**Background**

A university laboratory studies how fish flee. It films escape turns in a tank and needs a soft robotic fish that makes the same turns on command, as often as a test calls for. Live fish can't be asked to repeat a turn. The fish must swim by bending its own body, and carry all its energy on board.

**Goals**

- Bend at least 60 degrees to either side within 0.25 s, starting straight.
- Bend in a smooth curve over at least the rear half of its length, without visible hinge lines.
- Swim steadily too, with the tail lagging behind the body.
- Make at least 20 full bends before its energy is renewed, and keep its controls alive through a 12-minute session.
- Go limp and straight if power fails.

**Constraints**

- Three fish a year, at no more than €4,000 each, tooling included.
- At rest: at most 400 mm long, 60 mm wide and 150 mm high. Mass at most 1.1 kg.
- Fresh water at room temperature. The fish hangs from the laboratory's float by a hook of 2.5 mm wire. It must stay heavier than water even in mid-turn, and its trim must be adjustable by hand.
- It is lifted from the tank by the same hook, with a jerk: 24 N.
- An overhead camera tracks red spots at least 5 mm across. Commands come by 900 MHz radio.
- One person renews its energy at the tank side within ten minutes. A worn soft body must come off without opening the dry compartment.
- The maker is a research-instrument workshop with lathes, mills, welding, sheet-metal work, woodwork, laser cutting, rubber and resin casting, several kinds of 3D printing and an electronics bench. It buys motors, pumps, valves and hardware from catalogues.

**Design reasoning**

**What a fast bend costs**

I split the 60 degrees between two zones, because the tail has to lag the body. The front zone gives 45 degrees over 84 mm and the rear one 25 over 68 mm. No weight loads a sideways bend, so the drive works against the rubber's own spring and the water.

I estimate that a flank swells by 105 mL at 0.5 bar in a full front bend. A pump would need 105 mL / 0.25 s × 50 kPa = 21 W before its losses, four times the 5 W that I allow for the electrics. Cables pulled by motors need less power, but four of them would slide through seals in the wet wall. Stored gas needs only fixed lines through that wall. I choose an 8 g CO2 cartridge and a regulator set to 2.9 bar.

**A trunk that bends without hinges**

The trunk is two silicone halves bonded to a 2 mm centre layer, with a 0.5 mm acetal film cast into it. Gas stretches one half lengthwise. The film keeps the middle at its length, so the trunk curves away. The same film runs on as the forked fin, which the water bends.

A solid trunk would be too stiff. At mid-zone its half axes are 18.9 and 39.1 mm, so in 0.4 MPa silicone 45 degrees would take about 0.78 N m. The front chamber gives 6,750 mm³ × 0.05 MPa = 0.34 N m. Each half therefore has 16 upright channels, 2.5 mm wide at 5 mm pitch. One large pocket would balloon sideways; the ribs between channels tie the skin to the centre. Ten shallower channels form the rear zone: 1,260 mm³ × 0.04 MPa = 0.050 N m. Whether both torques bring the full angles must be tested.

At the first channel the gas pushes the trunk off its front plate with 1,210 mm² × 0.056 MPa = 68 N. Four forked tongues of the film snap through a 1.21 mm stainless faceplate and take this. Each of their eight prongs, 3 × 0.5 mm, sees 8.5 N / 1.5 mm² = 5.7 MPa of tension. The barb pulls 1.95 mm off the prong's middle, which adds 8.5 × 1.95 / 0.75 = 22 MPa of bending. Acetal yields at about 65; whether the barbs' sharp corners outlast repeated strokes must be tested.

Hard injection tools make no sense for three fish a year at this price. The silicone is poured by hand into printed moulds. Film and faceplate are laser cut.

**Metering the gas**

Each front chamber has a proportional fill valve and an exhaust valve that is open without current. Each rear chamber has one three-way valve, which saves two valves but can't hold a bend. The rear is worked in pulses.

A fill valve's 3.2 mm port would pass far more than the chamber can take, so a 1.5 mm jet sets the flow at about 48 L/min. A relief valve opens at 0.5 bar and passes 50 L/min at 0.53, so with the hull's own pressure a fill valve left on should give 0.56 bar. That spares only 2 L/min on an estimate: the jet's flow must be measured, and a larger relief fitted if it is higher. I expect ballooning from 0.58 bar, which is a thin margin. A flank could burst in someone's hands, and safety from that is not met yet. Before release upright threads must be cast into its skin, which hold it in but let it lengthen. Their spacing, their hold in the mould during the pour and the stiffness that they add have to be worked out; a trial flank must then show at what pressure it gives way. The rear jets are 0.45 mm and their reliefs open at 0.4 bar.

One milled manifold joins valves, jets and front reliefs, with O-rings in place of hoses. It is brass, and its weight matters. It has about 20 cm³ of metal, or 170 g. Aluminium would save about 115 g, and the fish would then float in mid-turn.

Three hoses remain: 4 × 2.5 mm from regulator to manifold, and 3.2 × 2 mm to each rear port.

**A dry front that doesn't rely on the trunk**

The trunk has to come off without opening the dry side, so the ring that carries everything has its own closed bulkhead. Six holes pass it, for two port tubes, two port stems and two screws, and each has an O-ring. The tube rings are squeezed 20 per cent, the stem rings 25. A seal between trunk and ring would be simpler, but every change of trunk would open the hull.

Four latches on the ring catch the faceplate's tabs. Each is 1.6 mm thick and lifts 0.9 mm over about 15 mm, a strain of 0.9 per cent, and printed nylon bears about 2 many times. The ring is printed in nylon powder, since latches, rails and bulkhead then come in one piece without a tool. It has over 50 cm³ of material; in steel it would add more than 0.3 kg and break the mass limit. Printed holes come out small, so the seal seats are cut afterwards.

**Spent gas and a nose that peels off**

The valves vent into the hull, and the gas leaves through a gill in each cheek. An umbrella valve there opens at 15 mbar and keeps the water out. A chute behind it leads any drop below the boards.

The nose is a 2.9 mm silicone skin stretched over two beads on the ring, with a cable tie between them. A rigid nose would need a flange, screws and a gasket. The price of the skin is a new tie at each cartridge change.

**Hanging, lifting and being seen**

The fish weighs about 950 g and displaces about 0.75 L. With a flank full to its reliefs' limits, for which I allow 130 mL more, it is still about 70 g heavier than water.

A nylon arm over the nose carries a link, whose 3.4 mm eye takes the float's 2.5 mm hook, and the link slides in a 42 mm slot. The fish should hang level with the link 32 mm ahead of the ring's rear face. With a slot that began at 30 mm, the screw could go back only 0.5 mm, too little for a fish that hangs nose up. The slot therefore begins at 18 mm, and the link can go 12 mm back and 26 mm forward. In water the fish weighs about 200 g, so the way back makes up for 200 × 12 / 100 = 24 g that lies 100 mm too far to the rear. The arm's ramp overhangs the ring's upper latch, but leaves its tip free.

A thumb screw clamps the link, and a brass insert in the link is its nut, so trimming needs no tool. Nothing locks the thread; the screw is tightened by hand before each session.

At the 24 N jerk the screw pulls on the strip above the slot, and the worst place for the link is near the slot's middle. The strip is 5 × 4.5 mm. Even if its ends could turn freely, it would see 24 × 42 / 4 / 16.9 = 15 MPa. Printed nylon bears about 45. A strip 3 mm deep would see 34 MPa, which leaves too little for a fish that may drop on a foot. The slot's ends are round, since nylon tears from sharp corners.

Six red buttons, 11 mm across, sit on the back and two red plates, 12 × 6 mm, on the arm. The fin's markers lie on its side, so the overhead camera sees them edge on.

**Electrics**

A driver board and a control board stand in the nose on a printed tray, beside a two-cell pack. One flank's valves draw 2.2 + 0.7 + 0.5 = 3.4 W, and processor and radio 0.8 W, so I allow 5 W: 7.4 V × 0.18 Ah / 5 W = 0.27 h. No wire enters the trunk. Nothing on board senses the bend; the overhead camera tracks it.

**Assembly and service**

Manifold, valves, bracket, regulator, tray and boards are built as one core on the bench. It slides into the ring from the front and is held by two screws from behind. The bulkhead can be tried for leaks before the trunk is pushed on. The cartridge goes in next and the nose last.

For a new cartridge the tie is snipped and the nose peeled off; cartridge, pack and boards then lie open. The trunk comes off by its four latches.

**Check against the brief**

- 60 degrees in 0.25 s: to be tested. The zones are laid out for 70. A full front chamber takes about 175 mL of free gas, which the jet passes in 0.22 s; the rear zone needs only 15 of its 25 degrees.
- Smooth bend over the rear half: met in layout; everything behind 153 of 362 mm is flexible, though only the water bends the last 57 mm. Whether a kink shows at the thicker rib between the zones must be filmed.
- Lagging tail: met in layout, with separate chambers. Steady swimming is to be tested; 20 full bends leave it 0.8 g of gas, and the laboratory has yet to say how long it should last.
- 20 bends: to be tested. A full bend of both zones takes about 0.36 g, so 8 g gives 22. Small swimming strokes take less.
- 12 minutes of control: met by the sum above, 16 minutes. With all six valves held on it would be about 10, so the controls must be programmed to prevent that.
- Limp without power: met; the fill valves shut and all four chambers vent. The silicone is cast straight and springs back; how straight it ends is to be tested.
- Size at rest: met, 362 × 53 × 137 mm of 400 × 60 × 150, with nose band and link.
- Mass: met at about 950 g of 1,100.
- Heavier than water: to be tested. The sum leaves only 70 g, and both mass and displacement are estimates. Used gas takes up to 8 g of that, and a flank still venting as the other fills takes more. If the fish floats, ballast must be added.
- Trim: to be tested. It is set by hand with the thumb screw; the first fish must show in the water whether 12 mm of travel to the rear, or 24 g by the sum above, is enough.
- 24 N lift: to be tested. By the sum above the arm's strips bear three times the load.
- Red spots: met, 6 mm at the narrowest against 5, except on the fin. That stays open: if the laboratory wants the fin tracked, it needs a spot that faces up.
- Radio: a 900 MHz module is fitted; range under water is to be tested.
- Ten-minute renewal: to be tested.
- Trunk change with the hull closed: met, but only out of the water, since the bare gas ports lead to valves that stand open to the hull.
- €4,000: not costed; parts, moulds and hours must be added up before release. Printed moulds, printed nylon, laser-cut sheet and catalogue valves serve it.

One change due before release isn't in the model yet: its flanks have no threads.

design.py (build123d, millimetres) builds the pieces and their assembly, and ends with product, the parts list, where each made piece names the folder of its shop programs. Its other words: bodies: what moves as one, the first standing still; joins: how the copies of a body hold; joints: a tree, each at 0 in the pose drawn; loops: pins that close a linkage; couples: gears, screws, belts and cables; cables: drawn only; order: each copy with the way it comes from, and how far; show: about six seconds of the product at work; stands: false if it is held, hung or bolted down; in_place: wound, tied or threaded where it sits; limbs: a latch, tab or flap that bends as part of its piece; yearly: how many are made in a year; spec: the ratings, loads, sizes and flows of such a product; drives: what moves each axis; balances: it walks, flies, swims or balances. Part 1 of 3:

FILE: design.py
"""Soft robotic fish: a rigid front with the gas supply, six valves and the boards, and a silicone trunk that the gas bends.

X points to the nose, Y to the fish's left, Z to its back. The hull's origin is the middle of the ring's rear face.
A station is a distance behind the nose, measured along the spine.
"""
import functools
import math

from build123d import *

# ---------------------------------------------------------------- strokes and silicones
TURN = (23, -10)  # front and rear zone, in degrees toward the right
FRONT_RANGE, REAR_RANGE = 52, 25  # each way from straight
# Two-part platinum silicones, poured. The soft one (0.4 MPa) bends; the firm one (0.9 MPa) grips and seals.
SOFT_SHORE_A, FIRM_SHORE_A = 15, 30
LINE_BAR, PORT_BAR = 2.9, 0.7  # the regulator's setting; what ports and hoses behind the valves must hold, with a quarter to spare
# A relief opens as its zone nears the end of its range, below the 0.58 bar at which a flank begins to balloon. The second figure is the most
# that a chamber sees, with its valve left open and the hull's own pressure added.
FRONT_BAR, REAR_BAR = (0.5, 0.56), (0.4, 0.44)

# ---------------------------------------------------------------- hull
FRONT_LENGTH, TRUNK_LENGTH, FORK_LENGTH = 146, 159, 339
HALF_WIDTH, HALF_HEIGHT = 25.5, 50.5
NOSE_LENGTH, NOSE_WALL, NOSE_BAND = 90, 2.9, 0.9
NOSE_GRIP = 1  # the nose's seat is this much a side under the ring's spigot
TIE_WIDE, TIE_THICK, TIE_GROOVE = 2.5, 1, 0.5  # the tie round the nose's band lies in a groove, and is drawn in until it is flush
RING_SHOWN, RING_LENGTH = 48, 60  # the nose laps over the rest
RING_ROWS = [(0, 24, 49), (22, 25.1, 50.1), (RING_SHOWN, HALF_WIDTH, HALF_HEIGHT)]  # x, half width, half height
SPIGOT_STEP, BEAD_HIGH, BEAD_WIDE, BEADS_X = 1.6, 0.8, 3, (52, 57.5)  # the nose stretches over two beads, and is tied between them
RING_BORE, COLLAR_BORE, COLLAR_LENGTH, BULKHEAD = (22, 47), (20.3, 45.3), 14, 2.5
LATCH_WIDE, LATCH_THICK, LATCH_ROOT, LATCH_TIP, LATCH_GAP, LATCH_CATCH = 7, 1.6, 11, -6.8, 0.8, 0.9  # four latches hold the trunk; 3 N lifts each
RIDGE_WIDE, RIDGE_TOP, RIDGE_REAR, RIDGE_BLEND = 10, 55.5, 9, 3
GILL_X, GILL_FLOOR_Y, GILL_SLOPE, GILL_WALL = 94, 21.3, 10, 2  # spent gas leaves through the floor of a scoop in each cheek
GILL_SCOOP = [(7.5, 6), (-5, 5.8), (-26, 1.5)]  # along the floor, half height
SEAT_RIM, SEAT_RIM_R = (10.6, 0.7), 1.5  # the square frame of each gill's window
SEAT_NECK, SEAT_BORE, SEAT_SQUEEZE, SEAT_HUB = 9.6, 7.4, 0.6, (3.6, 1)  # the rigid seat behind it
CHUTE_WIDE, CHUTE_GAP, CHUTE_WALL, CHUTE_Z = 11.6, 1.7, 0.8, (-13, 6)
FLAP_D, FLAP_HIGH, FLAP_STEM, FLAP_PRELOAD = 9.5, 1, 1.8, 0.2  # an umbrella valve, whose stem pulls its rim on to the seat

ARM_THICK, ARM_FOOT_Z, ARM_UNDER_Z, ARM_TOP_Z, ARM_TIP_X = 5, 49, 57, 69.5, 76
ARM_FOOT_X, ARM_REAR, ARM_KNEE_X, ARM_GUSSET = RIDGE_REAR + 3, (0, 55), 17, 3  # the arm's rear end in the ridge; the ramp's foot (x, z), over the upper latch, and its head
ARM_SLOT_X, ARM_SLOT_WIDE, ARM_SLOT_Z = (18, 60), 3.5, (ARM_UNDER_Z + ARM_TOP_Z) / 2
ARM_PINS_X, ARM_PIN_Z, PIN_D, RIDGE_PIN_HOLE, ARM_PIN_HOLE, ARM_PLAY = (22, 42), 52, 2, 2.05, 2.3, 0.3
LINK_X, LINK_WIDE, LINK_LENGTH, LINK_THICK = 32, 8, 10.5, 4  # here the link stands over the middle of the fish's weight in water
LINK_SCREW_LENGTH, THUMB_HEAD = 10, (10, 5)  # the head's diameter and height

# ---------------------------------------------------------------- trunk
CONNECTOR_THICK, CONNECTOR_OVAL, CONNECTOR_STEP = 7, (23.8, 48.8), 0.6  # from the ring's rear face; its rim steps down ahead of the faceplate
OVERTRAVEL = 0.4  # latched, the connector's face stands this far off the ring
FACEPLATE_THICK, FACEPLATE_OVAL, TAB_WIDE = 1.21, (20.5, 46), 3.5
FACEPLATE_X = -(CONNECTOR_THICK + OVERTRAVEL + FACEPLATE_THICK) / 2  # its rear face
CUSHION_D, CUSHION_PRESS, CUSHION_INSET = 4, 0.6, 5.5  # a soft pad beside each latch keeps it taut
UPPER_PORT, LOWER_PORT = (7, 31), (4.5, -39.5)  # y, z
PORT_TUBE_D, PORT_STEM_D, PORT_STRETCH = 6, 3.5, 1.2  # the silicone is stretched round the brass
# The bulkhead keeps the water out by itself, wherever the latches hold the trunk: each of its six holes has an O-ring in a machined seat.
TUBE_SEAT_D, TUBE_SEAT_DEEP, TUBE_CORD, TUBE_RING_X = 10, 4.4, 2.5, 3.2  # 20% of squeeze round each port tube
TUBE_GUIDE_D, SEAT_LEAD_IN, BOSS_X, BOSS_Z = 6.5, 0.5, 7.5, 24  # a guide keeps the tube within 0.25 of the seat's middle; the bulkhead is thicker there
KEEPER_D, KEEPER_X = 8.4, 1.8  # a collar on the connector enters each seat, and keeps its O-ring in
STEM_SEAT_D, STEM_LAND_D, STEM_GROOVE_X, STEM_FLOAT = 5, 4.9, (0.5, 2), 0.4  # 25% of squeeze on each port stem, which floats in the bracket
SCREW_RING, SCREW_CORD, SCREW_GROOVE, CORE_SINK_D = 3.5, 0.6, (0.8, 0.45), 6.8  # 25% of squeeze under each core screw's head

TRUNK_START, TRUNK_SPLIT, TRUNK_END = FRONT_LENGTH + CONNECTOR_THICK, 237, FRONT_LENGTH + TRUNK_LENGTH
TRUNK_ROWS = [(TRUNK_START, 22.5, 47.5), (TRUNK_SPLIT, 14.4, 30), (TRUNK_END, 5, 13.5)]  # station, half width, half height at rest
BACK_FLAT = 2.2  # half the flat band along back and belly
CENTRE_THICK, FILM_THICK, FILM_MARGIN = 2, 0.5, 3  # the film ends this far under back and belly
CHANNEL_WIDE, CHANNEL_PITCH, CHANNEL_MARGIN = 2.5, 5, 3.5  # channels, skins and passages
FRONT_CHANNELS = [158 + CHANNEL_PITCH * k for k in range(16)]
REAR_CHANNELS = [243 + CHANNEL_PITCH * k for k in range(10)]
SKIN_FIRST, SKIN_LAST = 2.5, 1.8
PASSAGE_HIGH, PASSAGE_DEEP, REAR_PASSAGE_DEEP = 5, 5, 3
BELLY_HIGH, BELLY_DEEP, BELLY_INSET = 3.5, 5, 8
RIBS = [FRONT_CHANNELS[0] + CHANNEL_PITCH * (k + 0.5) for k in range(26)]
RIDGES, CREASE = 19, 0.6
FIN_ROOT, FIN_SHOULDER, FIN_TIP = (291, 14), (FORK_LENGTH, 52), (362, 59)  # station, half height
FIN_BELLY, SHOULDER_R = (355, 25), 30  # a point of the trailing edge; the round of the leading one
FIN_WEB, FIN_WEB_R = [(291, 15.3), (302, 24), (309, 19), (309, 0)], 5  # the centre layer flares over the fin's root in two lobes
FILM_START = TRUNK_START + FILM_MARGIN / 2
KEY_HOLE_D, KEY_PITCH = 3, 8  # under each rib a row of silicone keys passes through the film
PIP_D, PIP_RIBS = 1.3, RIBS[2::4]  # the mould's pips hold the film in the middle, and leave dimples that the bond fills
# The film's four forked tongues have square barbs: a chamber's full thrust of 68 N closes each prong by 0.2 of its 0.7 mm catch.
# They lie behind the halves' closed front walls, with 5.9 mm of bonded face between the top pocket and the nearest gas inlet.
TONGUE_COUNT, TONGUE_PITCH = 4, 12
TONGUES_Z = [TONGUE_PITCH * (k - (TONGUE_COUNT - 1) / 2) for k in range(TONGUE_COUNT)]
TONGUE_WIDE, TONGUE_FORK, TONGUE_HEAD, TONGUE_BARB = 8, 2, 1.6, 0.8
TONGUE_ROOT_R = (TONGUE_PITCH - TONGUE_WIDE) / 2  # each prong leaves the film in a full round, since acetal cracks at a sharp root
TONGUE_SLOT = (1.3, TONGUE_WIDE + 0.2)

MARKER_D, MARKER_HIGH = 11, 3
BACK_MARKERS = [161 + 25 * k for k in range(6)]
BELLY_MARKERS = BACK_MARKERS[-2:]
ARM_MARKER_SIZE, RAMP_MARKER_X, TIP_MARKER_X = (12, 6, 1.5), 10, 69
FIN_MARKER_OVAL, FIN_MARKER_AT, FIN_MARKER_HOLE, FIN_MARKER_TURN = (7.5, 3.5), (351, 51), 3.5, 17


M2_CLEAR, M25_CLEAR, M3_CLEAR = 2.3, 2.8, 3.4
SUNK_HEAD = [(1.51, -1.86), (3.36, 0)]  # the cone of an ISO 10642 M3 head: radius, height
GAS_Z = -26  # the axis of regulator and cartridge
REGULATOR_D, REGULATOR_X, REGULATOR_BLOCK_X, REGULATOR_HIGH = 19, (3, 55), (20, 38), 22
REGULATOR_SCREW_X, REGULATOR_SCREWS_Z, REGULATOR_PORT_X = 25, (-6.5, 6.5), 33
CARTRIDGE_D, CARTRIDGE_LENGTH, NECK_D, NECK_PITCH, NECK_LENGTH = 18, 66, 9.525, 25.4 / 24, 9  # 8 g CO2, 3/8-24 UNF neck
ELBOW_DROP, BARB_LENGTH = 4.5, 6

CHEEK_PLAY, DECK_PLAY, BRACKET_LEAD_IN = 0.15, 0.3, 0.8  # round the regulator's block
DECK_Z, CHEEK_X, WALL_THICK = (GAS_Z + REGULATOR_HIGH / 2 + DECK_PLAY, -10.4), (20, 30), 5
CHEEK_Y = (REGULATOR_D / 2 + CHEEK_PLAY, 12)
LUG_X, LUG_HIGH, LUG_REACH, RAIL_Y, RAIL_THICK = (22, 28), 4, 17.1, 15, 2.4
CORE_SCREW, CORE_SCREW_LENGTH = (12.3, -17), 6  # its place: y, z

FILL_VALVE, VALVE_Y, COIL_D, VALVE_HEAD_SINK = (51.4, 15.9, 17.4), 8.2, 14.4, 3 - DECK_PLAY
VENT_VALVE, VENT_Z, VENT_STEM, VENT_PLAY = (25.6, 13.2, 15.2), 15.5, (4, 5.5), 0.3
REAR_VALVE, REAR_VALVE_Y, REAR_PORT_Z, REAR_TOP_Z, REAR_BARB_X = (16, 10, 32), 9.6, 15.5, 23, 6
REAR_SCREWS = [(-2.5, 5), (2.5, -5)]  # y, z from the valve's port
FILL_JET_D, FILL_JET_LENGTH, FILL_JET_BORE = 3.5, 4, 1.5
RELIEF_D, RELIEF_LENGTH, RELIEF_DEEP, RELIEF_BORE, RELIEF_Z = 8, 7.5, 5, 5, 18
# A jet holds a rear valve to 0.14 g/s, or 77 ml/s: a pulse of 0.16 s gives the 12 ml of a full stroke, and a longer one only opens the relief.
JET_LENGTH, JET_PROUD, JET_BORE = 6, 1.5, 0.45
TEE_THREAD, TEE_SIZE, TEE_SEAT = (3, 0.5, 3), (12, 6, 5), 2  # the rear chambers' relief, under each rear valve

MANIFOLD_X, MANIFOLD_Z = (30, 56), (DECK_Z[1] + FILL_VALVE[2], 36.5)
MANIFOLD_HALF, MANIFOLD_TOP_HALF, MANIFOLD_KNEE_Z = 16, 12, 23
RISER_X, FEED_X, GALLERY_D = 39, 46, 3.2
PLENUM_WIDE, PLENUM_LONG, PLENUM_DEEP = 5, 19.2, 9
VALVE_SCREWS = [(33.5, 4), (52, -4)]  # x, and y from the valve's middle
COVER_SCREWS = [(52.3, 7), (52.3, -7), (39, 0)]
COVER_X, COVER_HALF, COVER_THICK, GASKET_THICK, GASKET_SQUEEZE = (35, MANIFOLD_X[1]), 11.3, 1.9, 1, 0.15
EAR_LENGTH, EAR_Y, EAR_HIGH = 8, (-4.2, 0.8), 10  # the manifold's ear, which carries the tray
EAR_HOLE = (MANIFOLD_X[1] + 4.4, MANIFOLD_Z[0] + EAR_HIGH / 2)  # x, z
BIG_RING, SMALL_RING, RING_CORD, RING_SEAT_DEEP = 3.5, 2, 1, 0.8  # O-ring bores
BIG_SEAT_D, SMALL_SEAT_D, REAR_FEED_D = 5.7, 4.3, 2
LEAD_IN, LEAD_IN_HOLES = 0.3, ("valve screw", "cover screw", "outlet", "vent", "inlet", "left relief", "right relief")
FLAT_HOLES = ("fill jet", "left relief", "right relief")
REAMED_HOLES = ("vent", "rear feed", *FLAT_HOLES)
OUTLET_THREAD, INLET_THREAD = (6, 1, 6), (5, 0.8, 5)  # ports M6 and M5: diameter, pitch, length
OUTLET_FITTING_LENGTH, OUTLET_SOCKET, INLET_FITTING_LENGTH, INLET_SOCKET = 17, (5, 11), 10, 6.5
PORT_END_X, PORT_TUBE_BORE = -6.5, 3.2
STEM_COLLAR, STEM_REBATE, STEM_BARB_X = (6, 1.2), 1.6, 8.5
STEM_BORE, STEM_BORE_DEEP, BARB_BORE = 1.8, 13, 1.3
SUPPLY_HOSE, REAR_HOSE = (4, 2.5), (3.2, 2)  # outside, bore

# ---------------------------------------------------------------- electrics
BOARD_THICK = 1.6
TRAY_HALF, TRAY_PLAY, SHELF_Z = 4.2, 0.3, (-15.5, -12.5)
DRIVER_X, DRIVER_HALF, DRIVER_Z = 92, 16, (-12, 28)  # its rear face carries the valves' sockets
DRIVER_SCREW_Y, DRIVER_SCREWS_Z = 2.5, (-5, 23)
SOCKET_Y, SOCKETS_Z = 12, {"rear": -5, "fill": 5, "vent": 15}
SOCKET_SIZE, PACK_SOCKET_SIZE, PACK_SOCKET_AT = (5.75, 4.25, 4.05), (7.9, 4.5, 6), (-7.5, 23)  # JST GH 2, JST PH 3
PLUG_PROUD, PLUG_TIGHT, RADIO_PIN = 2, 0.04, 0.5
CONTROL_X, CONTROL_Y, CONTROL_Z = (98.6, 127), 0.4, (-12, 20)
CONTROL_SCREWS_X, CONTROL_SCREW_Z = (102, 118), -9.3
HEADER_X, HEADER_Z, HEADER_PINS, HEADER_PITCH, HEADER_THICK = 100.5, 8, 12, 1.27, 2.1  # its row of pads
HEADER_PIN, HEADER_SOCKET_HIGH = 0.4, 4.4
RADIO_AT, RADIO_ROWS, RADIO_PINS, RADIO_PITCH, RADIO_SOCKET_HIGH = (113, 6.5), 22, 10, 2, 4.3  # XBee socket
PACK, PACK_X, PACK_WALL_Y = (20, 8.5, 31), 96.5, (-4.8, -2.3)
STRAP_Z, STRAP_WIDE, STRAP_THICK = 0, 2.5, 0.9
WIRE_D = 0.9

AXIS_Z = FIN_TIP[1]  # the fin's lower tip touches the floor
SIDES = (1, -1)  # left, right


# ================================================================ helpers
def across(x):
    """The cross plane at x: a sketch's x is the hull's Y, its y the hull's Z."""
    return Plane.YZ.offset(x)


def lengthwise(y):
    """The side plane at y, facing right: a sketch's x is the hull's X, its y the hull's Z."""
    return Plane.XZ.offset(-y)


def block(xs, ys, zs, mode=Mode.ADD):
    """A box between two values on each axis."""
    with Locations((sum(xs) / 2, sum(ys) / 2, sum(zs) / 2)):
        Box(abs(xs[1] - xs[0]), abs(ys[1] - ys[0]), abs(zs[1] - zs[0]), mode=mode)


def oval_loft(rows, ruled=False):
    """A body along X through ovals: rows of x, half width, half height."""
    return Solid.make_loft([Wire.make_ellipse(h, w, Plane((x, 0, 0), x_dir=(0, 0, -1), z_dir=(1, 0, 0))) for x, w, h in rows], ruled)


def turned(profile, axis=Axis.Z):
    """A body of revolution about Z or X: points of radius and place along the axis."""
    points = [(r, 0, a) if axis == Axis.Z else (a, 0, r) for r, a in profile]
    return Solid.revolve(Face(Wire.make_polygon(points)), 360, axis)


def spine_x(station):
    return FRONT_LENGTH - station


def trunk_size(station):
    """Half width and half height of the trunk: parabolas through its three rows."""
    weights = [math.prod((station - b[0]) / (a[0] - b[0]) for b in TRUNK_ROWS if b is not a) for a in TRUNK_ROWS]
    return tuple(sum(w * row[i] for w, row in zip(weights, TRUNK_ROWS)) for i in (1, 2))


def belly_z(station):
    """The middle of the passage that feeds the rear channels."""
    return BELLY_INSET - trunk_size(station)[1]


def facing(x, y, z, way):
    """The place of a piece whose own Z points that way."""
    return Plane((x, y, z), z_dir=way).location


def bore(x, y, z, way, d, depth, cone=True, angle=140):
    """A drilled hole from a point, with the point of its drill."""
    add(facing(x, y, z, way) * turned([(0, 0), (d / 2, 0), (d / 2, depth), (0, depth + cone * d / 2 / math.tan(math.radians(angle / 2)))]), mode=Mode.SUBTRACT)


def chamfer_mouth(x, y, z, way, d, wide, deep):
    """The lead-in at the mouth of a hole."""
    add(facing(x, y, z, way) * turned([(0, 0), (d / 2 + wide, 0), (0, deep * (d / 2 + wide) / wide)]), mode=Mode.SUBTRACT)


FORWARD, BACKWARD, LEFT, RIGHT, UP, DOWN = (1, 0, 0), (-1, 0, 0), (0, 1, 0), (0, -1, 0), (0, 0, 1), (0, 0, -1)
CORE_SCREW_PLACES = [facing(0, side * CORE_SCREW[0], CORE_SCREW[1], BACKWARD) for side in SIDES]


# ================================================================ soft trunk
def flank_section(station, crease):
    """The left flank's half oval, and its share of the flat band on back and belly."""
    (wide, high), x = trunk_size(station), spine_x(station)
    oval = Plane((x, BACK_FLAT, 0), x_dir=DOWN, z_dir=FORWARD)
    corners = [(x, BACK_FLAT, high), (x, CENTRE_THICK / 2, high), (x, CENTRE_THICK / 2, -high), (x, BACK_FLAT, -high)]
    return Wire([Edge.make_ellipse(high, wide - crease - BACK_FLAT, oval, 0, 180), *map(Edge.make_line, corners, corners[1:])])


@functools.cache
def flank_body():
    """The left half before its channels: a ridge from each rib to the next, fading out at both ends of the row, and a smooth end."""
    creases = [(TRUNK_START, 0), *((s, CREASE * min(1, (k + 1) / 4, (RIDGES - 1 - k) / 3)) for k, s in enumerate(RIBS[:RIDGES])), (TRUNK_END, 0)]
    with BuildPart() as body:
        add([Solid.make_loft([flank_section(*a), flank_section((a[0] + b[0]) / 2, 0), flank_section(*b)]) for a, b in zip(creases, creases[1:])])
    return body.part


def channel(station):
    """One upright channel; the front ones stop a wall short of the belly passage."""
    share = min(1, (station - FRONT_CHANNELS[0]) / (FRONT_CHANNELS[-1] - FRONT_CHANNELS[0]))
    skin = SKIN_FIRST + (SKIN_LAST - SKIN_FIRST) * share
    deep, high = trunk_size(station)[0] - skin, trunk_size(station)[1] - CHANNEL_MARGIN
    floor = belly_z(station) + BELLY_HIGH / 2 + CHANNEL_WIDE if station < TRUNK_SPLIT else -high - 1
    with BuildPart() as slot:
        with BuildSketch(across(spine_x(station))):
            Rectangle(2 * BACK_FLAT, 2 * high)
            with Locations((BACK_FLAT, 0)):
                Ellipse(deep - BACK_FLAT, high)
            with Locations((0, floor)):
                Rectangle(60, 120, align=(Align.MIN, Align.MIN), mode=Mode.INTERSECT)
        extrude(amount=CHANNEL_WIDE / 2, both=True)
    return slot.part


@functools.cache
def chambers():
    """The two gas rooms of the left half, open toward the centre layer: what the mould's lid carries."""
    inner, mouth, end = CENTRE_THICK / 2, TRUNK_START - 1, REAR_CHANNELS[0] + 0.5
    floor, roof = ([(spine_x(s), belly_z(s) + up * BELLY_HIGH / 2) for s in (mouth, (mouth + end) / 2, end)] for up in (-1, 1))
    with BuildPart() as rooms:
        add([channel(s) for s in FRONT_CHANNELS + REAR_CHANNELS])
        for group, deep in ((FRONT_CHANNELS, PASSAGE_DEEP), (REAR_CHANNELS, REAR_PASSAGE_DEEP)):
            block((spine_x(group[0]), spine_x(group[-1])), (0, inner + deep), (-PASSAGE_HIGH / 2, PASSAGE_HIGH / 2))
        block((spine_x(mouth), spine_x(FRONT_CHANNELS[0])), (0, UPPER_PORT[0] + PORT_TUBE_D / 2), [UPPER_PORT[1] + up * PORT_TUBE_D / 2 for up in (-1, 1)])
        with BuildSketch(lengthwise(0)):  # the belly passage, from the lower port to the rear channels
            with BuildLine():
                ThreePointArc(*floor)
                Line(floor[-1], roof[-1])
                ThreePointArc(*roof[::-1])
                Line(roof[0], floor[0])
            make_face()
        extrude(amount=inner + BELLY_DEEP, dir=LEFT)
    return rooms.part


@functools.cache
def make_left_half():
    with BuildPart() as half:
        add(flank_body())
        add(chambers(), mode=Mode.SUBTRACT)
    return half.part


@functools.cache
def make_right_half():
    with BuildPart() as half:
        add(make_left_half())
        mirror(about=Plane.XZ, mode=Mode.REPLACE)
    return half.part


FILM_PLANE = Plane((FRONT_LENGTH, -FILM_THICK / 2, 0), x_dir=BACKWARD, z_dir=LEFT)  # the film's x is the station, its y the height


def key_holes():
    """Station and height; the rows stop short of the film's edge."""
    return [(s, up * z) for s in RIBS for z in range(KEY_PITCH // 2, int(trunk_size(s)[1] - FILM_MARGIN - KEY_HOLE_D), KEY_PITCH) for up in (1, -1)]


def pips():
    """Station and height: a pair under every fourth rib, each between two keys."""
    return [(s, up * KEY_PITCH * round(trunk_size(s)[1] / 2 / KEY_PITCH)) for s in PIP_RIBS for up in (1, -1)]


@functools.cache
def make_spine_film():
    """Spine and forked fin in one flat film, which bends but cannot stretch. Its tongues snap through the faceplate, and take the chambers' thrust there."""
    edge = [(FILM_START, 0), *((s, trunk_size(s)[1] - FILM_MARGIN) for s in (FILM_START, TRUNK_SPLIT)), FIN_ROOT, FIN_SHOULDER, FIN_TIP]
    catch, half = FRONT_LENGTH - FACEPLATE_X - FACEPLATE_THICK, TONGUE_WIDE / 2
    tongue = [(FILM_START, half), (catch, half), (catch, half + TONGUE_BARB), (catch - 0.4, half + TONGUE_BARB), (catch - TONGUE_HEAD, half - 0.1)]
    with BuildPart() as film:
        with BuildSketch() as flat:
            with BuildLine():
                Polyline(*edge)
                ThreePointArc(FIN_TIP, FIN_BELLY, (FORK_LENGTH, 0))
                Line((FORK_LENGTH, 0), edge[0])
            make_face()
            fillet(flat.vertices().sort_by_distance(FIN_SHOULDER)[0], SHOULDER_R)
            with Locations(FIN_MARKER_AT):
                Circle(FIN_MARKER_HOLE / 2, mode=Mode.SUBTRACT)
            mirror(about=Plane.XZ)
            with Locations((FILM_START, 0)), GridLocations(0, TONGUE_PITCH, 1, TONGUE_COUNT + 1):
                Circle(TONGUE_ROOT_R, mode=Mode.SUBTRACT)
            with Locations(*((0, z) for z in TONGUES_Z)):
                Polygon(*tongue, *((s, -z) for s, z in tongue[::-1]), align=None)
            with Locations(*((catch, z) for z in TONGUES_Z)):
                SlotOverall(2 * (FRONT_CHANNELS[0] - catch), TONGUE_FORK, mode=Mode.SUBTRACT)
            with Locations(*key_holes()):
                Circle(KEY_HOLE_D / 2, mode=Mode.SUBTRACT)
        extrude(amount=FILM_THICK, dir=UP)
    return film.part


@functools.cache
def centre_body():
    """The centre layer as its mould forms it."""
    back = [(spine_x(s), trunk_size(s)[1]) for s in (TRUNK_START, (TRUNK_START + TRUNK_END) / 2, TRUNK_END)]
    with BuildSketch() as lobe:
        Polygon(*((spine_x(s), z) for s, z in [(FIN_WEB[0][0], 0), *FIN_WEB]), align=None)
        fillet(lobe.vertices().sort_by(Axis.Y)[-2:], FIN_WEB_R)
    with BuildPart() as sheet:
        with BuildSketch(lengthwise(0)):
            with BuildLine():
                Bezier(back[0], (back[1][0], 2 * back[1][1] - (back[0][1] + back[2][1]) / 2), back[2])
                Polyline(back[2], (back[2][0], 0), (back[0][0], 0), back[0])
            make_face()
            add(lobe.sketch)
            mirror(about=Plane.XZ)
            with Locations(*((spine_x(s), z) for s, z in pips())):
                Circle(PIP_D / 2, mode=Mode.SUBTRACT)
        extrude(amount=CENTRE_THICK / 2, both=True)
    return sheet.part


@functools.cache
def make_centre_layer():
    """Silicone cast round the film; it closes the channels of both halves."""
    with BuildPart() as centre:
        add(centre_body())
        add(FILM_PLANE * make_spine_film(), mode=Mode.SUBTRACT)
    return centre.part


def ports():
    """y, z and the diameter of the brass that enters there."""
    return [(side * y, z, d) for (y, z), d in ((UPPER_PORT, PORT_TUBE_D), (LOWER_PORT, PORT_STEM_D)) for side in SIDES]


def latches():
    """The four latches: the turn about X that takes the left one there, and the ring's radius at that place."""
    return [(90 * k, RING_ROWS[0][1 + k % 2]) for k in range(4)]


@functools.cache
def make_faceplate():
    """Stiffens the connector; its four tabs stand out of the silicone and catch in the ring's latches."""
    with BuildPart() as plate:
        with BuildSketch():
            Ellipse(*FACEPLATE_OVAL)
            for turn, radius in latches():
                Rectangle(radius - LATCH_THICK + LATCH_CATCH, TAB_WIDE, rotation=turn, align=(Align.MIN, Align.CENTER))
            for y, z, d in ports():
                with Locations((y, z)):
                    Circle(d / 2 + 1, mode=Mode.SUBTRACT)
            with Locations(*((0, z) for z in TONGUES_Z)):
                Rectangle(*TONGUE_SLOT, mode=Mode.SUBTRACT)
            with GridLocations(18, 17, 2, 3):  # silicone keys through these slots
                SlotOverall(12, 4, rotation=90, mode=Mode.SUBTRACT)
        extrude(amount=FACEPLATE_THICK)
    return plate.part


FACEPLATE_PLACE = across(FACEPLATE_X).location


@functools.cache
def connector_body():
    step_x, pad = FACEPLATE_X + FACEPLATE_THICK, CUSHION_D / 2
    with BuildPart() as plate:
        with BuildSketch(across(step_x)):
            Ellipse(*CONNECTOR_OVAL)
        extrude(amount=-CONNECTOR_THICK - step_x)
        chamfer(plate.faces().sort_by(Axis.X)[0].edges(), 0.6)
        with BuildSketch(across(step_x)):
            Ellipse(*(r - CONNECTOR_STEP for r in CONNECTOR_OVAL))
        extrude(amount=-OVERTRAVEL - step_x)
        for turn, radius in latches():  # the cushions
            with Locations(Rot(turn, 0, 0) * Pos(0, radius - CUSHION_INSET, 0)):
                add(turned([(0, -OVERTRAVEL), (pad, -OVERTRAVEL), (pad - 0.5, CUSHION_PRESS), (0, CUSHION_PRESS)], Axis.X))
        with BuildSketch(across(-OVERTRAVEL)):  # the keepers of the tubes' O-rings
            with Locations(*((side * UPPER_PORT[0], UPPER_PORT[1]) for side in SIDES)):
                Circle(KEEPER_D / 2)
        extrude(amount=OVERTRAVEL + KEEPER_X)
        with BuildSketch(across(0)):
            for turn, radius in latches():
                with Locations(Rot(0, 0, turn) * Pos(radius - LATCH_THICK - 0.3, 0)):
                    Rectangle(5, LATCH_WIDE + 0.6, align=(Align.MIN, Align.CENTER))
        extrude(amount=-CONNECTOR_THICK, mode=Mode.SUBTRACT)
        with BuildSketch(across(-CONNECTOR_THICK)):  # blind pockets for the film's tongues, which the bond fills
            with Locations(*((0, z) for z in TONGUES_Z)):
                Rectangle(*TONGUE_SLOT)
        extrude(amount=CONNECTOR_THICK + FACEPLATE_X + FACEPLATE_THICK + TONGUE_HEAD + 0.1, mode=Mode.SUBTRACT)
        for y, z, d in ports():  # each port grips its brass tube with 1 bar, behind a lead-in
            mouth = (KEEPER_X if d == PORT_TUBE_D else -OVERTRAVEL, y, z)
            bore(*mouth, BACKWARD, d / PORT_STRETCH, mouth[0] + CONNECTOR_THICK, cone=False)
            chamfer_mouth(*mouth, BACKWARD, d / PORT_STRETCH, 0.6, 0.8)
    return plate.part


@functools.cache
def make_connector_plate():
    with BuildPart() as plate:
        add(connector_body())
        add(FACEPLATE_PLACE * make_faceplate(), mode=Mode.SUBTRACT)
    return plate.part


# ================================================================ markers, for the camera that tracks the fish
def make_marker():
    with BuildPart() as marker:
        Cylinder(MARKER_D / 2, MARKER_HIGH, align=(Align.CENTER, Align.CENTER, Align.MIN))
        fillet(marker.faces().sort_by(Axis.Z)[-1].edges(), 2)
    return marker.part


def marker_place(station, up):
    """On the flat band of the back (up = 1) or the belly (-1)."""
    slope = math.degrees(math.atan(trunk_size(station - 0.5)[1] - trunk_size(station + 0.5)[1]))
    return Pos(spine_x(station), 0, 0) * Rot(90 - 90 * up, 0, 0) * Pos(0, 0, trunk_size(station)[1]) * Rot(0, -slope, 0)


def make_arm_marker():
    with BuildPart() as marker:
        with BuildSketch():
            SlotOverall(*ARM_MARKER_SIZE[:2])
        extrude(amount=ARM_MARKER_SIZE[2])
    return marker.part


def arm_marker_places():
    """One lies on the arm's ramp, one on its tip."""
    slope = (ARM_TOP_Z - ARM_REAR[1]) / (ARM_KNEE_X - ARM_REAR[0])
    return [Pos(RAMP_MARKER_X, 0, ARM_TOP_Z - slope * (ARM_KNEE_X - RAMP_MARKER_X)) * Rot(0, -math.degrees(math.atan(slope)), 0), Pos(TIP_MARKER_X, 0, ARM_TOP_Z)]


def make_fin_marker():
    """A soft button: its stud snaps through the fin, since nothing sticks to acetal."""
    r = FIN_MARKER_HOLE / 2
    with BuildPart() as marker:
        with BuildSketch():
            Ellipse(*FIN_MARKER_OVAL)
        extrude(amount=1)
        add(turned([(0, 0), (r, 0), (r, -FILM_THICK), (r + 0.4, -FILM_THICK), (r - 0.4, -FILM_THICK - 1), (0, -FILM_THICK - 1)]))
    return marker.part


def fin_marker_place(up):
    return FILM_PLANE.location * Pos(FIN_MARKER_AT[0], up * FIN_MARKER_AT[1], FILM_THICK) * Rot(0, 0, up * FIN_MARKER_TURN)


# ================================================================ rigid front
def nose_dome(inset):
    """The nose's ellipsoid, from the ring's front face to the tip."""
    length, centre = NOSE_LENGTH - inset, FRONT_LENGTH - NOSE_LENGTH
    first = math.asin((RING_LENGTH - centre) / length)
    turns = [first + (math.radians(87) - first) * k / 15 for k in range(16)]
    return oval_loft([(centre + length * math.sin(t), (HALF_WIDTH - inset) * math.cos(t), (HALF_HEIGHT - inset) * math.cos(t)) for t in turns])


def spigot(less=0.0):
    """The ring's front end with its two beads, which is also the seat in the nose."""
    steps = [(RING_SHOWN, 0)]
    for x in BEADS_X:
        steps += [(x - BEAD_WIDE / 2, 0), (x - 0.9, BEAD_HIGH), (x, BEAD_HIGH), (x + BEAD_WIDE / 2, 0)]
    inset = SPIGOT_STEP + less
    return oval_loft([(x, HALF_WIDTH - inset + up, HALF_HEIGHT - inset + up) for x, up in [*steps, (RING_LENGTH, 0)]], ruled=True)


def gill_floor(side):
    """The sloping floor of a gill's scoop, facing out; a sketch's x points forward."""
    slope = math.radians(GILL_SLOPE)
    return Plane((GILL_X, side * GILL_FLOOR_Y, 0), x_dir=(math.cos(slope), -side * math.sin(slope), 0), z_dir=(math.sin(slope), side * math.cos(slope), 0))


def gill_place(side):
    """On that floor, with y upward on both cheeks."""
    return gill_floor(side).location * Rot(0, 0, 90 + 90 * side)


def gill(side):
    """The scoop and its window, drawn out sideways."""
    with BuildPart() as cutter:
        with BuildSketch(gill_floor(side)) as scoop:
            Polygon(*GILL_SCOOP, *((x, -z) for x, z in GILL_SCOOP[::-1]), align=None)
            fillet(scoop.vertices(), 1.2)
        extrude(amount=30, dir=(0, side, 0))
        with BuildSketch(gill_floor(side)):
            Circle((SEAT_NECK - SEAT_SQUEEZE) / 2)
        extrude(amount=2 * GILL_WALL, dir=(0, -side, 0))
    return cutter.part


TIE_X = sum(BEADS_X) / 2


@functools.cache
def nose_body():
    groove = [(TIE_X + way * (TIE_WIDE / 2 + out), NOSE_BAND - down) for way, out, down in ((-1, 0.5, 0), (-1, 0.1, TIE_GROOVE), (1, 0.1, TIE_GROOVE), (1, 0.5, 0))]
    band = [(RING_SHOWN, 0.2), (RING_SHOWN + 0.8, NOSE_BAND), *groove, (RING_LENGTH - 1, NOSE_BAND), (RING_LENGTH + 3, -0.7)]
    with BuildPart() as body:
        add(nose_dome(0))
        add(oval_loft([(x, HALF_WIDTH + up, HALF_HEIGHT + up) for x, up in band], ruled=True))
    return body.part


@functools.cache
def nose_room():
    with BuildPart() as room:
        add(nose_dome(NOSE_WALL))
        for side in SIDES:  # the wall keeps its thickness behind each scoop
            with BuildSketch(gill_floor(side).offset(-GILL_WALL)):
                Rectangle(80, 16)
            extrude(amount=10, mode=Mode.SUBTRACT)
        add(spigot(NOSE_GRIP))
    return room.part


@functools.cache
def make_nose_skin():
    with BuildPart() as skin:
        add(nose_body())
        add(nose_room(), mode=Mode.SUBTRACT)
        add([gill(side) for side in SIDES], mode=Mode.SUBTRACT)
    return skin.part


def make_nose_tie():
    """Pulled to 20 N, it presses the nose's band down between the ring's beads. Its head lies under the belly"""
    wide, high = HALF_WIDTH + NOSE_BAND, HALF_HEIGHT + NOSE_BAND
    with BuildPart() as tie:
        with BuildSketch():
            Ellipse(wide, high)
            Ellipse(wide - TIE_THICK, high - TIE_THICK, mode=Mode.SUBTRACT)
        extrude(amount=TIE_WIDE / 2, both=True)
        block((-2, 2), (-high - 2.8, -high + 0.2), (-2.2, 2.2))
    return tie.part


def make_gill_seat():
    """A rigid grommet in the gill's window. Its rim is the flap's seat; behind it a chute takes the gas from below the boards, and leads any drop down there"""
    (rim, rim_high), (hub, hub_thick), back = SEAT_RIM, SEAT_HUB, -GILL_WALL - CHUTE_GAP
    with BuildPart() as seat:
        with BuildSketch(Plane.XY.offset(back - CHUTE_WALL)) as chute:
            with Locations((0, CHUTE_Z[0])):
                Rectangle(CHUTE_WIDE, CHUTE_Z[1] - CHUTE_Z[0], align=(Align.CENTER, Align.MIN))
            fillet(chute.vertices(), 2)
        extrude(amount=CHUTE_GAP + CHUTE_WALL)
        block((-SEAT_BORE / 2 - 0.4, SEAT_BORE / 2 + 0.4), (CHUTE_Z[0], 0), (back, -GILL_WALL), Mode.SUBTRACT)
        Cylinder(SEAT_NECK / 2, GILL_WALL, align=(Align.CENTER, Align.CENTER, Align.MAX))
        with BuildSketch():
            RectangleRounded(rim, rim, SEAT_RIM_R)
        extrude(amount=rim_high)
        chamfer(seat.faces().sort_by(Axis.Z)[-1].edges(), 0.4)
        bore(0, 0, rim_high, DOWN, SEAT_BORE, rim_high - back, cone=False)
        with BuildSketch(Plane.XY.offset(rim_high)):  # three spokes carry the hub for the flap's stem
            Circle(hub / 2)
            with PolarLocations(0, 3, 90):
                Rectangle(SEAT_BORE / 2 + 0.3, CHUTE_WALL, align=(Align.MIN, Align.CENTER))
            Circle(FLAP_STEM / 2, mode=Mode.SUBTRACT)
        extrude(amount=-hub_thick)
    return seat.part


def make_gill_flap():
    """An umbrella check valve with z = 0 on its seat. It opens at 15 mbar, so the hull stays above the water's pressure"""
    r, stem, under = FLAP_D / 2, FLAP_STEM / 2, -SEAT_HUB[1]
    with BuildPart() as flap:
        with BuildSketch(Plane.XZ):
            with BuildLine():
                Polyline((0, FLAP_HIGH), (0, under - 1.2), (stem - 0.3, under - 1.2), (stem + 0.4, under), (stem, under), (stem, 0), (stem + 0.5, 0),
                         (stem + 0.8, 0.4), (r - 0.6, -FLAP_PRELOAD), (r, -FLAP_PRELOAD), (r, 0.2))
                TangentArc((0, FLAP_HIGH), (r, 0.2), tangent=(1, 0))
            make_face()
        revolve(axis=Axis.Z)
    return flap.part


def latch(radius):
    """A springy arm with a window for one of the faceplate's tabs, and a lead-in at its tip."""
    under = radius - LATCH_THICK
    with BuildPart() as arm:
        with BuildSketch():
            Polygon((LATCH_ROOT + 1, under), (LATCH_ROOT + 1, radius), (LATCH_TIP, radius), (LATCH_TIP, radius - 0.4), (FACEPLATE_X - 0.6, under), align=None)
        extrude(amount=LATCH_WIDE / 2, both=True)
        block((FACEPLATE_X, FACEPLATE_X + FACEPLATE_THICK + OVERTRAVEL + 0.5), (under - 1, radius + 1), (-TAB_WIDE / 2 - 0.4, TAB_WIDE / 2 + 0.4), Mode.SUBTRACT)
    return arm.part


def rails():
    """A pair on each side for the bracket's lugs, with a flared mouth"""
    gap, mouth = LUG_HIGH / 2 + 0.35, RING_SHOWN - 3
    flare = [(0, gap), (mouth - 3, gap), (mouth, gap + 1.2)]
    with BuildPart() as pairs:
        with BuildSketch(across(COLLAR_LENGTH - 3)):
            Ellipse(*(r + 0.6 for r in RING_BORE))
            with Locations((0, GAS_Z)):
                Rectangle(60, 2 * (gap + RAIL_THICK), mode=Mode.INTERSECT)
                Rectangle(2 * RAIL_Y, 60, mode=Mode.SUBTRACT)
        extrude(amount=mouth - COLLAR_LENGTH + 3)
        with BuildSketch(lengthwise(0)):
            with Locations((0, GAS_Z)):
                Polygon(*flare, *((x, -z) for x, z in flare[::-1]), align=None)
        extrude(amount=30, both=True, mode=Mode.SUBTRACT)
    return pairs.part


def vent_cradle():
    """Ribs on the bulkhead that take each vent valve's back between them and stop it, and leave its outlet free"""
    back, half = MANIFOLD_X[0] - VENT_VALVE[0] - VENT_PLAY, VENT_VALVE[1] / 2 + VENT_PLAY
    pocket = [(BULKHEAD, half - 3), (back, half - 3), (back, half), (back + 2.3, half), (back + 3, half + 0.7)]
    with BuildPart() as ribs:
        block((BULKHEAD, back + 3), [side * (VALVE_Y + half + 1.6) for side in SIDES], (VENT_Z - 5, VENT_Z + 5))
        with BuildSketch(Plane.XY.offset(VENT_Z)):
            with Locations(*((0, side * VALVE_Y) for side in SIDES)):
                Polygon(*pocket[::-1], *((x, -y) for x, y in pocket), align=None)
        extrude(amount=VENT_VALVE[2] / 2, both=True, mode=Mode.SUBTRACT)
    return ribs.part


def ridge():
    """The keel on the ring's back, whose sides flare into the oval."""
    half, foot = RIDGE_WIDE / 2, 47
    with BuildPart() as keel:
        with BuildSketch(across(RIDGE_REAR)):
            with BuildLine():
                Polyline((half, foot + 2 * RIDGE_BLEND), (half, RIDGE_TOP), (0, RIDGE_TOP), (0, foot - 2), (half + RIDGE_BLEND, foot - 2), (half + RIDGE_BLEND, foot - 0.5))
                TangentArc((half, foot + 2 * RIDGE_BLEND), (half + RIDGE_BLEND, foot - 0.5), tangent=(0, -1))
            make_face()
            mirror(about=Plane.YZ)
        extrude(amount=RING_SHOWN - 0.5 - RIDGE_REAR)
        with BuildSketch(lengthwise(0)):
            Polygon((RIDGE_REAR, foot - 1), (RIDGE_REAR + 12, RIDGE_TOP), (RIDGE_REAR, RIDGE_TOP), align=None)
        extrude(amount=RIDGE_WIDE, both=True, mode=Mode.SUBTRACT)
    return keel.part


@functools.cache
def make_fuselage_ring():
    with BuildPart() as ring:
        add(oval_loft(RING_ROWS))
        add(spigot())
        add(ridge())
        block((ARM_FOOT_X - ARM_PLAY, RING_SHOWN), (-ARM_THICK / 2 - ARM_PLAY, ARM_THICK / 2 + ARM_PLAY), (ARM_FOOT_Z - ARM_PLAY, 60), Mode.SUBTRACT)
        with BuildSketch(lengthwise(0)):
            with Locations(*((x, ARM_PIN_Z) for x in ARM_PINS_X)):
                Circle(RIDGE_PIN_HOLE / 2)
        extrude(amount=RIDGE_WIDE, both=True, mode=Mode.SUBTRACT)
        # the bore has a lead-in in front, and a collar and a bulkhead behind
        lead_in = [r + 0.5 for r in RING_BORE]
        add(oval_loft([(BULKHEAD, *COLLAR_BORE), (COLLAR_LENGTH - 1.5, *COLLAR_BORE), (COLLAR_LENGTH, *RING_BORE),
                       (RING_LENGTH - 1, *RING_BORE), (RING_LENGTH, *lead_in)], ruled=True), mode=Mode.SUBTRACT)
        add([rails(), vent_cradle()])
        with BuildSketch(across(BULKHEAD)):  # the boss round the tubes' seats
            Ellipse(*(r + 0.6 for r in COLLAR_BORE))
            with Locations((0, BOSS_Z)):
                Rectangle(60, 60, align=(Align.CENTER, Align.MIN), mode=Mode.INTERSECT)
        extrude(amount=BOSS_X - BULKHEAD)
        for side in SIDES:  # a tube's O-ring goes in from behind; tube and stem come from the front
            tube, stem = ((side * y, z) for y, z in (UPPER_PORT, LOWER_PORT))
            bore(0, *tube, FORWARD, TUBE_SEAT_D, TUBE_SEAT_DEEP, angle=118)
            bore(0, *tube, FORWARD, TUBE_GUIDE_D, BOSS_X, cone=False)
            chamfer_mouth(0, *tube, FORWARD, TUBE_SEAT_D, SEAT_LEAD_IN, SEAT_LEAD_IN)
            chamfer_mouth(BOSS_X, *tube, BACKWARD, TUBE_GUIDE_D, SEAT_LEAD_IN, SEAT_LEAD_IN)
            bore(0, *stem, FORWARD, STEM_SEAT_D, BULKHEAD, cone=False)
            chamfer_mouth(BULKHEAD, *stem, BACKWARD, STEM_SEAT_D, LEAD_IN, SEAT_LEAD_IN)
        with Locations(*CORE_SCREW_PLACES):
            CounterSinkHole(M3_CLEAR / 2, CORE_SINK_D / 2, BULKHEAD + 0.5, 90)
        for turn, radius in latches():
            with Locations(Rot(turn, 0, 0)):
                block((-1, LATCH_ROOT), (radius - LATCH_THICK - LATCH_GAP, radius + 2), (-LATCH_WIDE / 2 - 0.6, LATCH_WIDE / 2 + 0.6), Mode.SUBTRACT)
                add(latch(radius))
    return ring.part


def make_float_arm():
    """The float's link is slid along the slot until the fish hangs level."""
    rear, front = ARM_FOOT_X, RING_SHOWN - 0.5
    with BuildPart() as arm:
        with BuildSketch():
            Polygon((rear, ARM_FOOT_Z), (front, ARM_FOOT_Z), (front, ARM_UNDER_Z - ARM_GUSSET), (front + ARM_GUSSET, ARM_UNDER_Z),
                    (ARM_TIP_X, ARM_UNDER_Z), (ARM_TIP_X, ARM_TOP_Z), (ARM_KNEE_X, ARM_TOP_Z), ARM_REAR,
                    (ARM_REAR[0], ARM_REAR[1] - 1.5), (rear, ARM_FOOT_Z + 2), align=None)
            with Locations((sum(ARM_SLOT_X) / 2, ARM_SLOT_Z)):
                SlotOverall(ARM_SLOT_X[1] - ARM_SLOT_X[0], ARM_SLOT_WIDE, mode=Mode.SUBTRACT)
            with Locations(*((x, ARM_PIN_Z) for x in ARM_PINS_X)):
                Circle(ARM_PIN_HOLE / 2, mode=Mode.SUBTRACT)
        extrude(amount=ARM_THICK)
    return arm.part


def make_float_link():
    """A thumb screw through the slot clamps it to the arm's side; the laboratory's float hooks into its upper eye."""
    with BuildPart() as link:
        with BuildSketch():
            with Locations((0, LINK_LENGTH / 2)):
                SlotCenterToCenter(LINK_LENGTH, LINK_WIDE, rotation=90)
            with Locations((0, 0)):  # for the insert
                Circle(2, mode=Mode.SUBTRACT)
            with Locations((0, LINK_LENGTH)):
                Circle(M3_CLEAR / 2, mode=Mode.SUBTRACT)
        extrude(amount=LINK_THICK)
    return link.part


# ================================================================ gas unit, made pieces
def valve_screws():
    """x, y of the four screws that clamp bracket, fill valves and manifold."""
    return [(x, side * VALVE_Y + y) for side in SIDES for x, y in VALVE_SCREWS]


def rear_screws():
    """y, z of the rear valves' screws."""
    return [(side * REAR_VALVE_Y + y, REAR_PORT_Z + z) for side in SIDES for y, z in REAR_SCREWS]

def manifold_holes():
    """Each hole: the way it is drilled, its mouths, its size, its depth, and for a tapped one the pitch and the thread's depth."""
    (rear, front), (bottom, top), port_z = MANIFOLD_X, MANIFOLD_Z, UPPER_PORT[1]
    flanks = (("left", 1, RIGHT), ("right", -1, LEFT))
    return {
        "riser": (UP, [(RISER_X, side * VALVE_Y, bottom) for side in SIDES], GALLERY_D, port_z - bottom - 0.5, None),
        "fill jet": (UP, [(FEED_X, side * VALVE_Y, bottom) for side in SIDES], FILL_JET_D, RING_SEAT_DEEP + FILL_JET_LENGTH, None),
        "feed": (UP, [(FEED_X, side * VALVE_Y, bottom) for side in SIDES], GALLERY_D, top - PLENUM_DEEP - bottom + 0.5, None),
        "valve screw": (UP, [(x, y, bottom) for x, y in valve_screws()], 2.5, 8.2, (0.45, 7)),
        "cover screw": (DOWN, [(x, y, top) for x, y in COVER_SCREWS], 2.5, 6.5, (0.45, 5.3)),
        "outlet": (FORWARD, [(rear, side * UPPER_PORT[0], port_z) for side in SIDES], OUTLET_THREAD[0], RISER_X - rear + 1, (OUTLET_THREAD[1], 7.5)),
        "vent": (FORWARD, [(rear, side * VALVE_Y, VENT_Z) for side in SIDES], VENT_STEM[0], RISER_X - rear, None),
        "inlet": (BACKWARD, [(front, 0, port_z)], INLET_THREAD[0], front - FEED_X - 0.5, (INLET_THREAD[1], 6.4)),
        "rear feed": (BACKWARD, [(front, side * REAR_VALVE_Y, REAR_PORT_Z) for side in SIDES], REAR_FEED_D, front - FEED_X - 0.5, None),
        "rear screw": (BACKWARD, [(front, y, z) for y, z in rear_screws()], 2, 6, (0.4, 5)),
        **{f"{hand} relief port": (way, [(RISER_X, side * MANIFOLD_HALF, RELIEF_Z)], RELIEF_BORE, MANIFOLD_HALF - VALVE_Y - 0.5, None) for hand, side, way in flanks},
        **{f"{hand} relief": (way, [(RISER_X, side * MANIFOLD_HALF, RELIEF_Z)], RELIEF_D, RELIEF_DEEP, None) for hand, side, way in flanks},
        "ear": (RIGHT, [(EAR_HOLE[0], EAR_Y[1], EAR_HOLE[1])], 3, EAR_Y[1] - EAR_Y[0] + 2, (0.5, EAR_Y[1] - EAR_Y[0] + 1.1)),
    }


def manifold_seats():
    """The O-ring seats: the way they are cut, their mouths, their size."""
    holes = manifold_holes()
    return {"big": (UP, holes["riser"][1] + holes["feed"][1], BIG_SEAT_D), "small": (BACKWARD, holes["rear feed"][1], SMALL_SEAT_D)}


@functools.cache
def make_manifold():
    """Gas comes into the plenum, goes down through a jet and a fill valve, and up a riser to its outlet; a vent valve and a relief tap each riser."""
    (rear, front), (bottom, top) = MANIFOLD_X, MANIFOLD_Z
    side = [(MANIFOLD_HALF, bottom), (MANIFOLD_HALF, MANIFOLD_KNEE_Z), (MANIFOLD_TOP_HALF, top)]
    with BuildPart() as manifold:
        with BuildSketch(across(rear)):
            Polygon(*side, *((-y, z) for y, z in side[::-1]), align=None)
        extrude(amount=front - rear)
        block((front, front + EAR_LENGTH), EAR_Y, (bottom, bottom + EAR_HIGH))
        with BuildSketch(Plane.XY.offset(top)):
            with Locations((FEED_X, 0)):
                SlotOverall(PLENUM_LONG, PLENUM_WIDE, rotation=90)
        extrude(amount=-PLENUM_DEEP, mode=Mode.SUBTRACT)
        for name, (way, mouths, d, depth, thread) in manifold_holes().items():
            for mouth in mouths:
                bore(*mouth, way, d - thread[0] if thread else d, depth, cone=name not in FLAT_HOLES)
                if thread:
                    bore(*mouth, way, d, thread[1], cone=False)
        for name in LEAD_IN_HOLES:
            way, mouths, d, *_ = manifold_holes()[name]
            for mouth in mouths:
                chamfer_mouth(*mouth, way, d, LEAD_IN, LEAD_IN)
        for way, mouths, d in manifold_seats().values():
            for mouth in mouths:
                bore(*mouth, way, d, RING_SEAT_DEEP, cone=False)
    return manifold.part


def cover_outline():
    rear, front = COVER_X
    side = [(front, COVER_HALF), (rear + 6, COVER_HALF), (rear, COVER_HALF - 7)]
    with BuildSketch() as outline:
        Polygon(*side, *((x, -y) for x, y in side[::-1]), align=None)
        fillet(outline.vertices(), 2)
        with Locations(*COVER_SCREWS):
            Circle(M25_CLEAR / 2, mode=Mode.SUBTRACT)
    return outline.sketch


def make_manifold_cover():
    with BuildPart() as cover:
        extrude(cover_outline(), amount=COVER_THICK)
    return cover.part


def make_cover_gasket():
    with BuildPart() as gasket:
        with BuildSketch():
            add(cover_outline())
            with Locations((FEED_X, 0)):
                SlotOverall(PLENUM_LONG, PLENUM_WIDE, rotation=90, mode=Mode.SUBTRACT)
        extrude(amount=GASKET_THICK)
    return gasket.part


@functools.cache
def make_regulator_bracket():
    """A deck under the fill valves, two cheeks on the regulator, and a rear wall that holds its bonnet and the two port stems."""
    (inner, outer), (rear, front), seat = CHEEK_Y, CHEEK_X, REGULATOR_D / 2 + 0.2
    wall = [(MANIFOLD_HALF, DECK_Z[1]), (MANIFOLD_HALF, -20), (12.5, -22), (12.5, -31), (8, -40.5), (5.8, -42.8)]
    with BuildPart() as bracket:
        block((BULKHEAD, MANIFOLD_X[1] - 0.6), (-MANIFOLD_HALF, MANIFOLD_HALF), DECK_Z)
        chamfer(bracket.edges().filter_by(Axis.Y).group_by(Axis.Z)[0].sort_by(Axis.X)[-1], BRACKET_LEAD_IN)
        with BuildSketch(across(BULKHEAD)):
            Polygon(*wall, *((-y, z) for y, z in wall[::-1]), align=None)
        extrude(amount=WALL_THICK)
        add(Pos(0, 0, GAS_Z) * turned([(0, 0), (seat, 0), (seat, BULKHEAD + WALL_THICK - 0.6),
                                       (seat + 0.6, BULKHEAD + WALL_THICK), (0, BULKHEAD + WALL_THICK)], Axis.X), mode=Mode.SUBTRACT)
        block((BULKHEAD, BULKHEAD + STEM_REBATE), (-MANIFOLD_HALF, MANIFOLD_HALF), (-50, GAS_Z - 6), Mode.SUBTRACT)
        for side in SIDES:
            with BuildSketch(Plane.XY.offset(DECK_Z[0])):  # a cheek, with a lead-in for the regulator's block
                Polygon((rear, side * inner), (front - BRACKET_LEAD_IN, side * inner), (front, side * (inner + BRACKET_LEAD_IN)), (front, side * outer),
                        (rear, side * outer), align=None)
            extrude(amount=DECK_Z[0] - GAS_Z + 10, dir=DOWN)
            with BuildSketch(Plane.XY.offset(GAS_Z)):  # the lug that runs in the ring's rails, with a lead-in
                Polygon((LUG_X[0], side * outer), (LUG_X[0], side * (LUG_REACH - 1.5)), (LUG_X[0] + 1.5, side * LUG_REACH),
                        (LUG_X[1], side * LUG_REACH), (LUG_X[1], side * outer), align=None)
            extrude(amount=LUG_HIGH / 2, both=True)
            for z in REGULATOR_SCREWS_Z:
                bore(REGULATOR_SCREW_X, side * outer, GAS_Z + z, (0, -side, 0), M3_CLEAR + DECK_PLAY, outer - inner, cone=False)
            bore(BULKHEAD, side * LOWER_PORT[0], LOWER_PORT[1], FORWARD, PORT_STEM_D + 2 * STEM_FLOAT, WALL_THICK, cone=False)
            bore(BULKHEAD, side * CORE_SCREW[0], CORE_SCREW[1], FORWARD, 4, WALL_THICK, cone=False)
        with Locations(*(facing(x, y, DECK_Z[0], DOWN) for x, y in valve_screws())):
            CounterBoreHole(M25_CLEAR / 2, 2.5, VALVE_HEAD_SINK, DECK_Z[1] - DECK_Z[0])
    return bracket.part


def port_tube_profile():
    """Radius and place along the outside, from the end in the trunk to the end in the fitting."""
    length, (socket_d, socket) = MANIFOLD_X[0] - OUTLET_FITTING_LENGTH + OUTLET_SOCKET[1] - PORT_END_X, OUTLET_SOCKET
    r, shank = PORT_TUBE_D / 2, socket_d / 2
    return [(r - 0.6, 0), (r, 1.5), (r, length - socket - 1), (shank, length - socket - 0.5), (shank, length - 0.3), (shank - 0.3, length)]


def port_stem_profile():
    """From the end in the trunk to the barb for the 2 mm hose. Two lands, with an O-ring between them, lie in the ring's bulkhead; the collar is shut in between that and the bracket."""
    r, collar, neck = PORT_STEM_D / 2, BULKHEAD + STEM_REBATE - PORT_END_X, STEM_BARB_X - PORT_END_X
    (rim, thick), end = (STEM_COLLAR[0] / 2, STEM_COLLAR[1]), neck + BARB_LENGTH
    land, (face, rear, front) = STEM_LAND_D / 2, (x - PORT_END_X for x in (0, *STEM_GROOVE_X))
    return [(r - 0.5, 0), (r, 1.2), (r, face), (land, face), (land, rear), (r, rear), (r, front), (land, front), (land, collar - thick),
            (rim, collar - thick), (rim, collar), (r, collar), (r, neck), (1.02, neck), (1.02, end - 2), (1.25, end - 2), (1, end)]


def bored_round(profile, bore_d):
    with BuildPart() as piece:
        with BuildSketch(Plane.XZ):
            Polygon(*profile, (bore_d / 2, profile[-1][1]), (bore_d / 2, profile[0][1]), align=None)
        revolve(axis=Axis.Z)
    return piece.part


def make_port_tube():
    return bored_round(port_tube_profile(), PORT_TUBE_BORE)


def make_port_stem():
    with BuildPart() as stem:
        add(bored_round(port_stem_profile(), BARB_BORE))
        bore(0, 0, 0, UP, STEM_BORE, STEM_BORE_DEEP)
    return stem.part


# ================================================================ gas unit, bought pieces
def make_cartridge():
    r, neck = CARTRIDGE_D / 2, NECK_D / 2
    with BuildPart() as cartridge:
        with BuildSketch(Plane.XZ):
            with BuildLine():
                Polyline((0, CARTRIDGE_LENGTH), (0, 0), (neck, 0), (neck, NECK_LENGTH + 2), (r, NECK_LENGTH + 11), (r, CARTRIDGE_LENGTH - r))
                RadiusArc((r, CARTRIDGE_LENGTH - r), (0, CARTRIDGE_LENGTH), -r)
            make_face()
        revolve(axis=Axis.Z)
    return cartridge.part


def regulator_screws():
    return [(REGULATOR_SCREW_X, side * REGULATOR_D / 2, z, side) for side in SIDES for z in REGULATOR_SCREWS_Z]
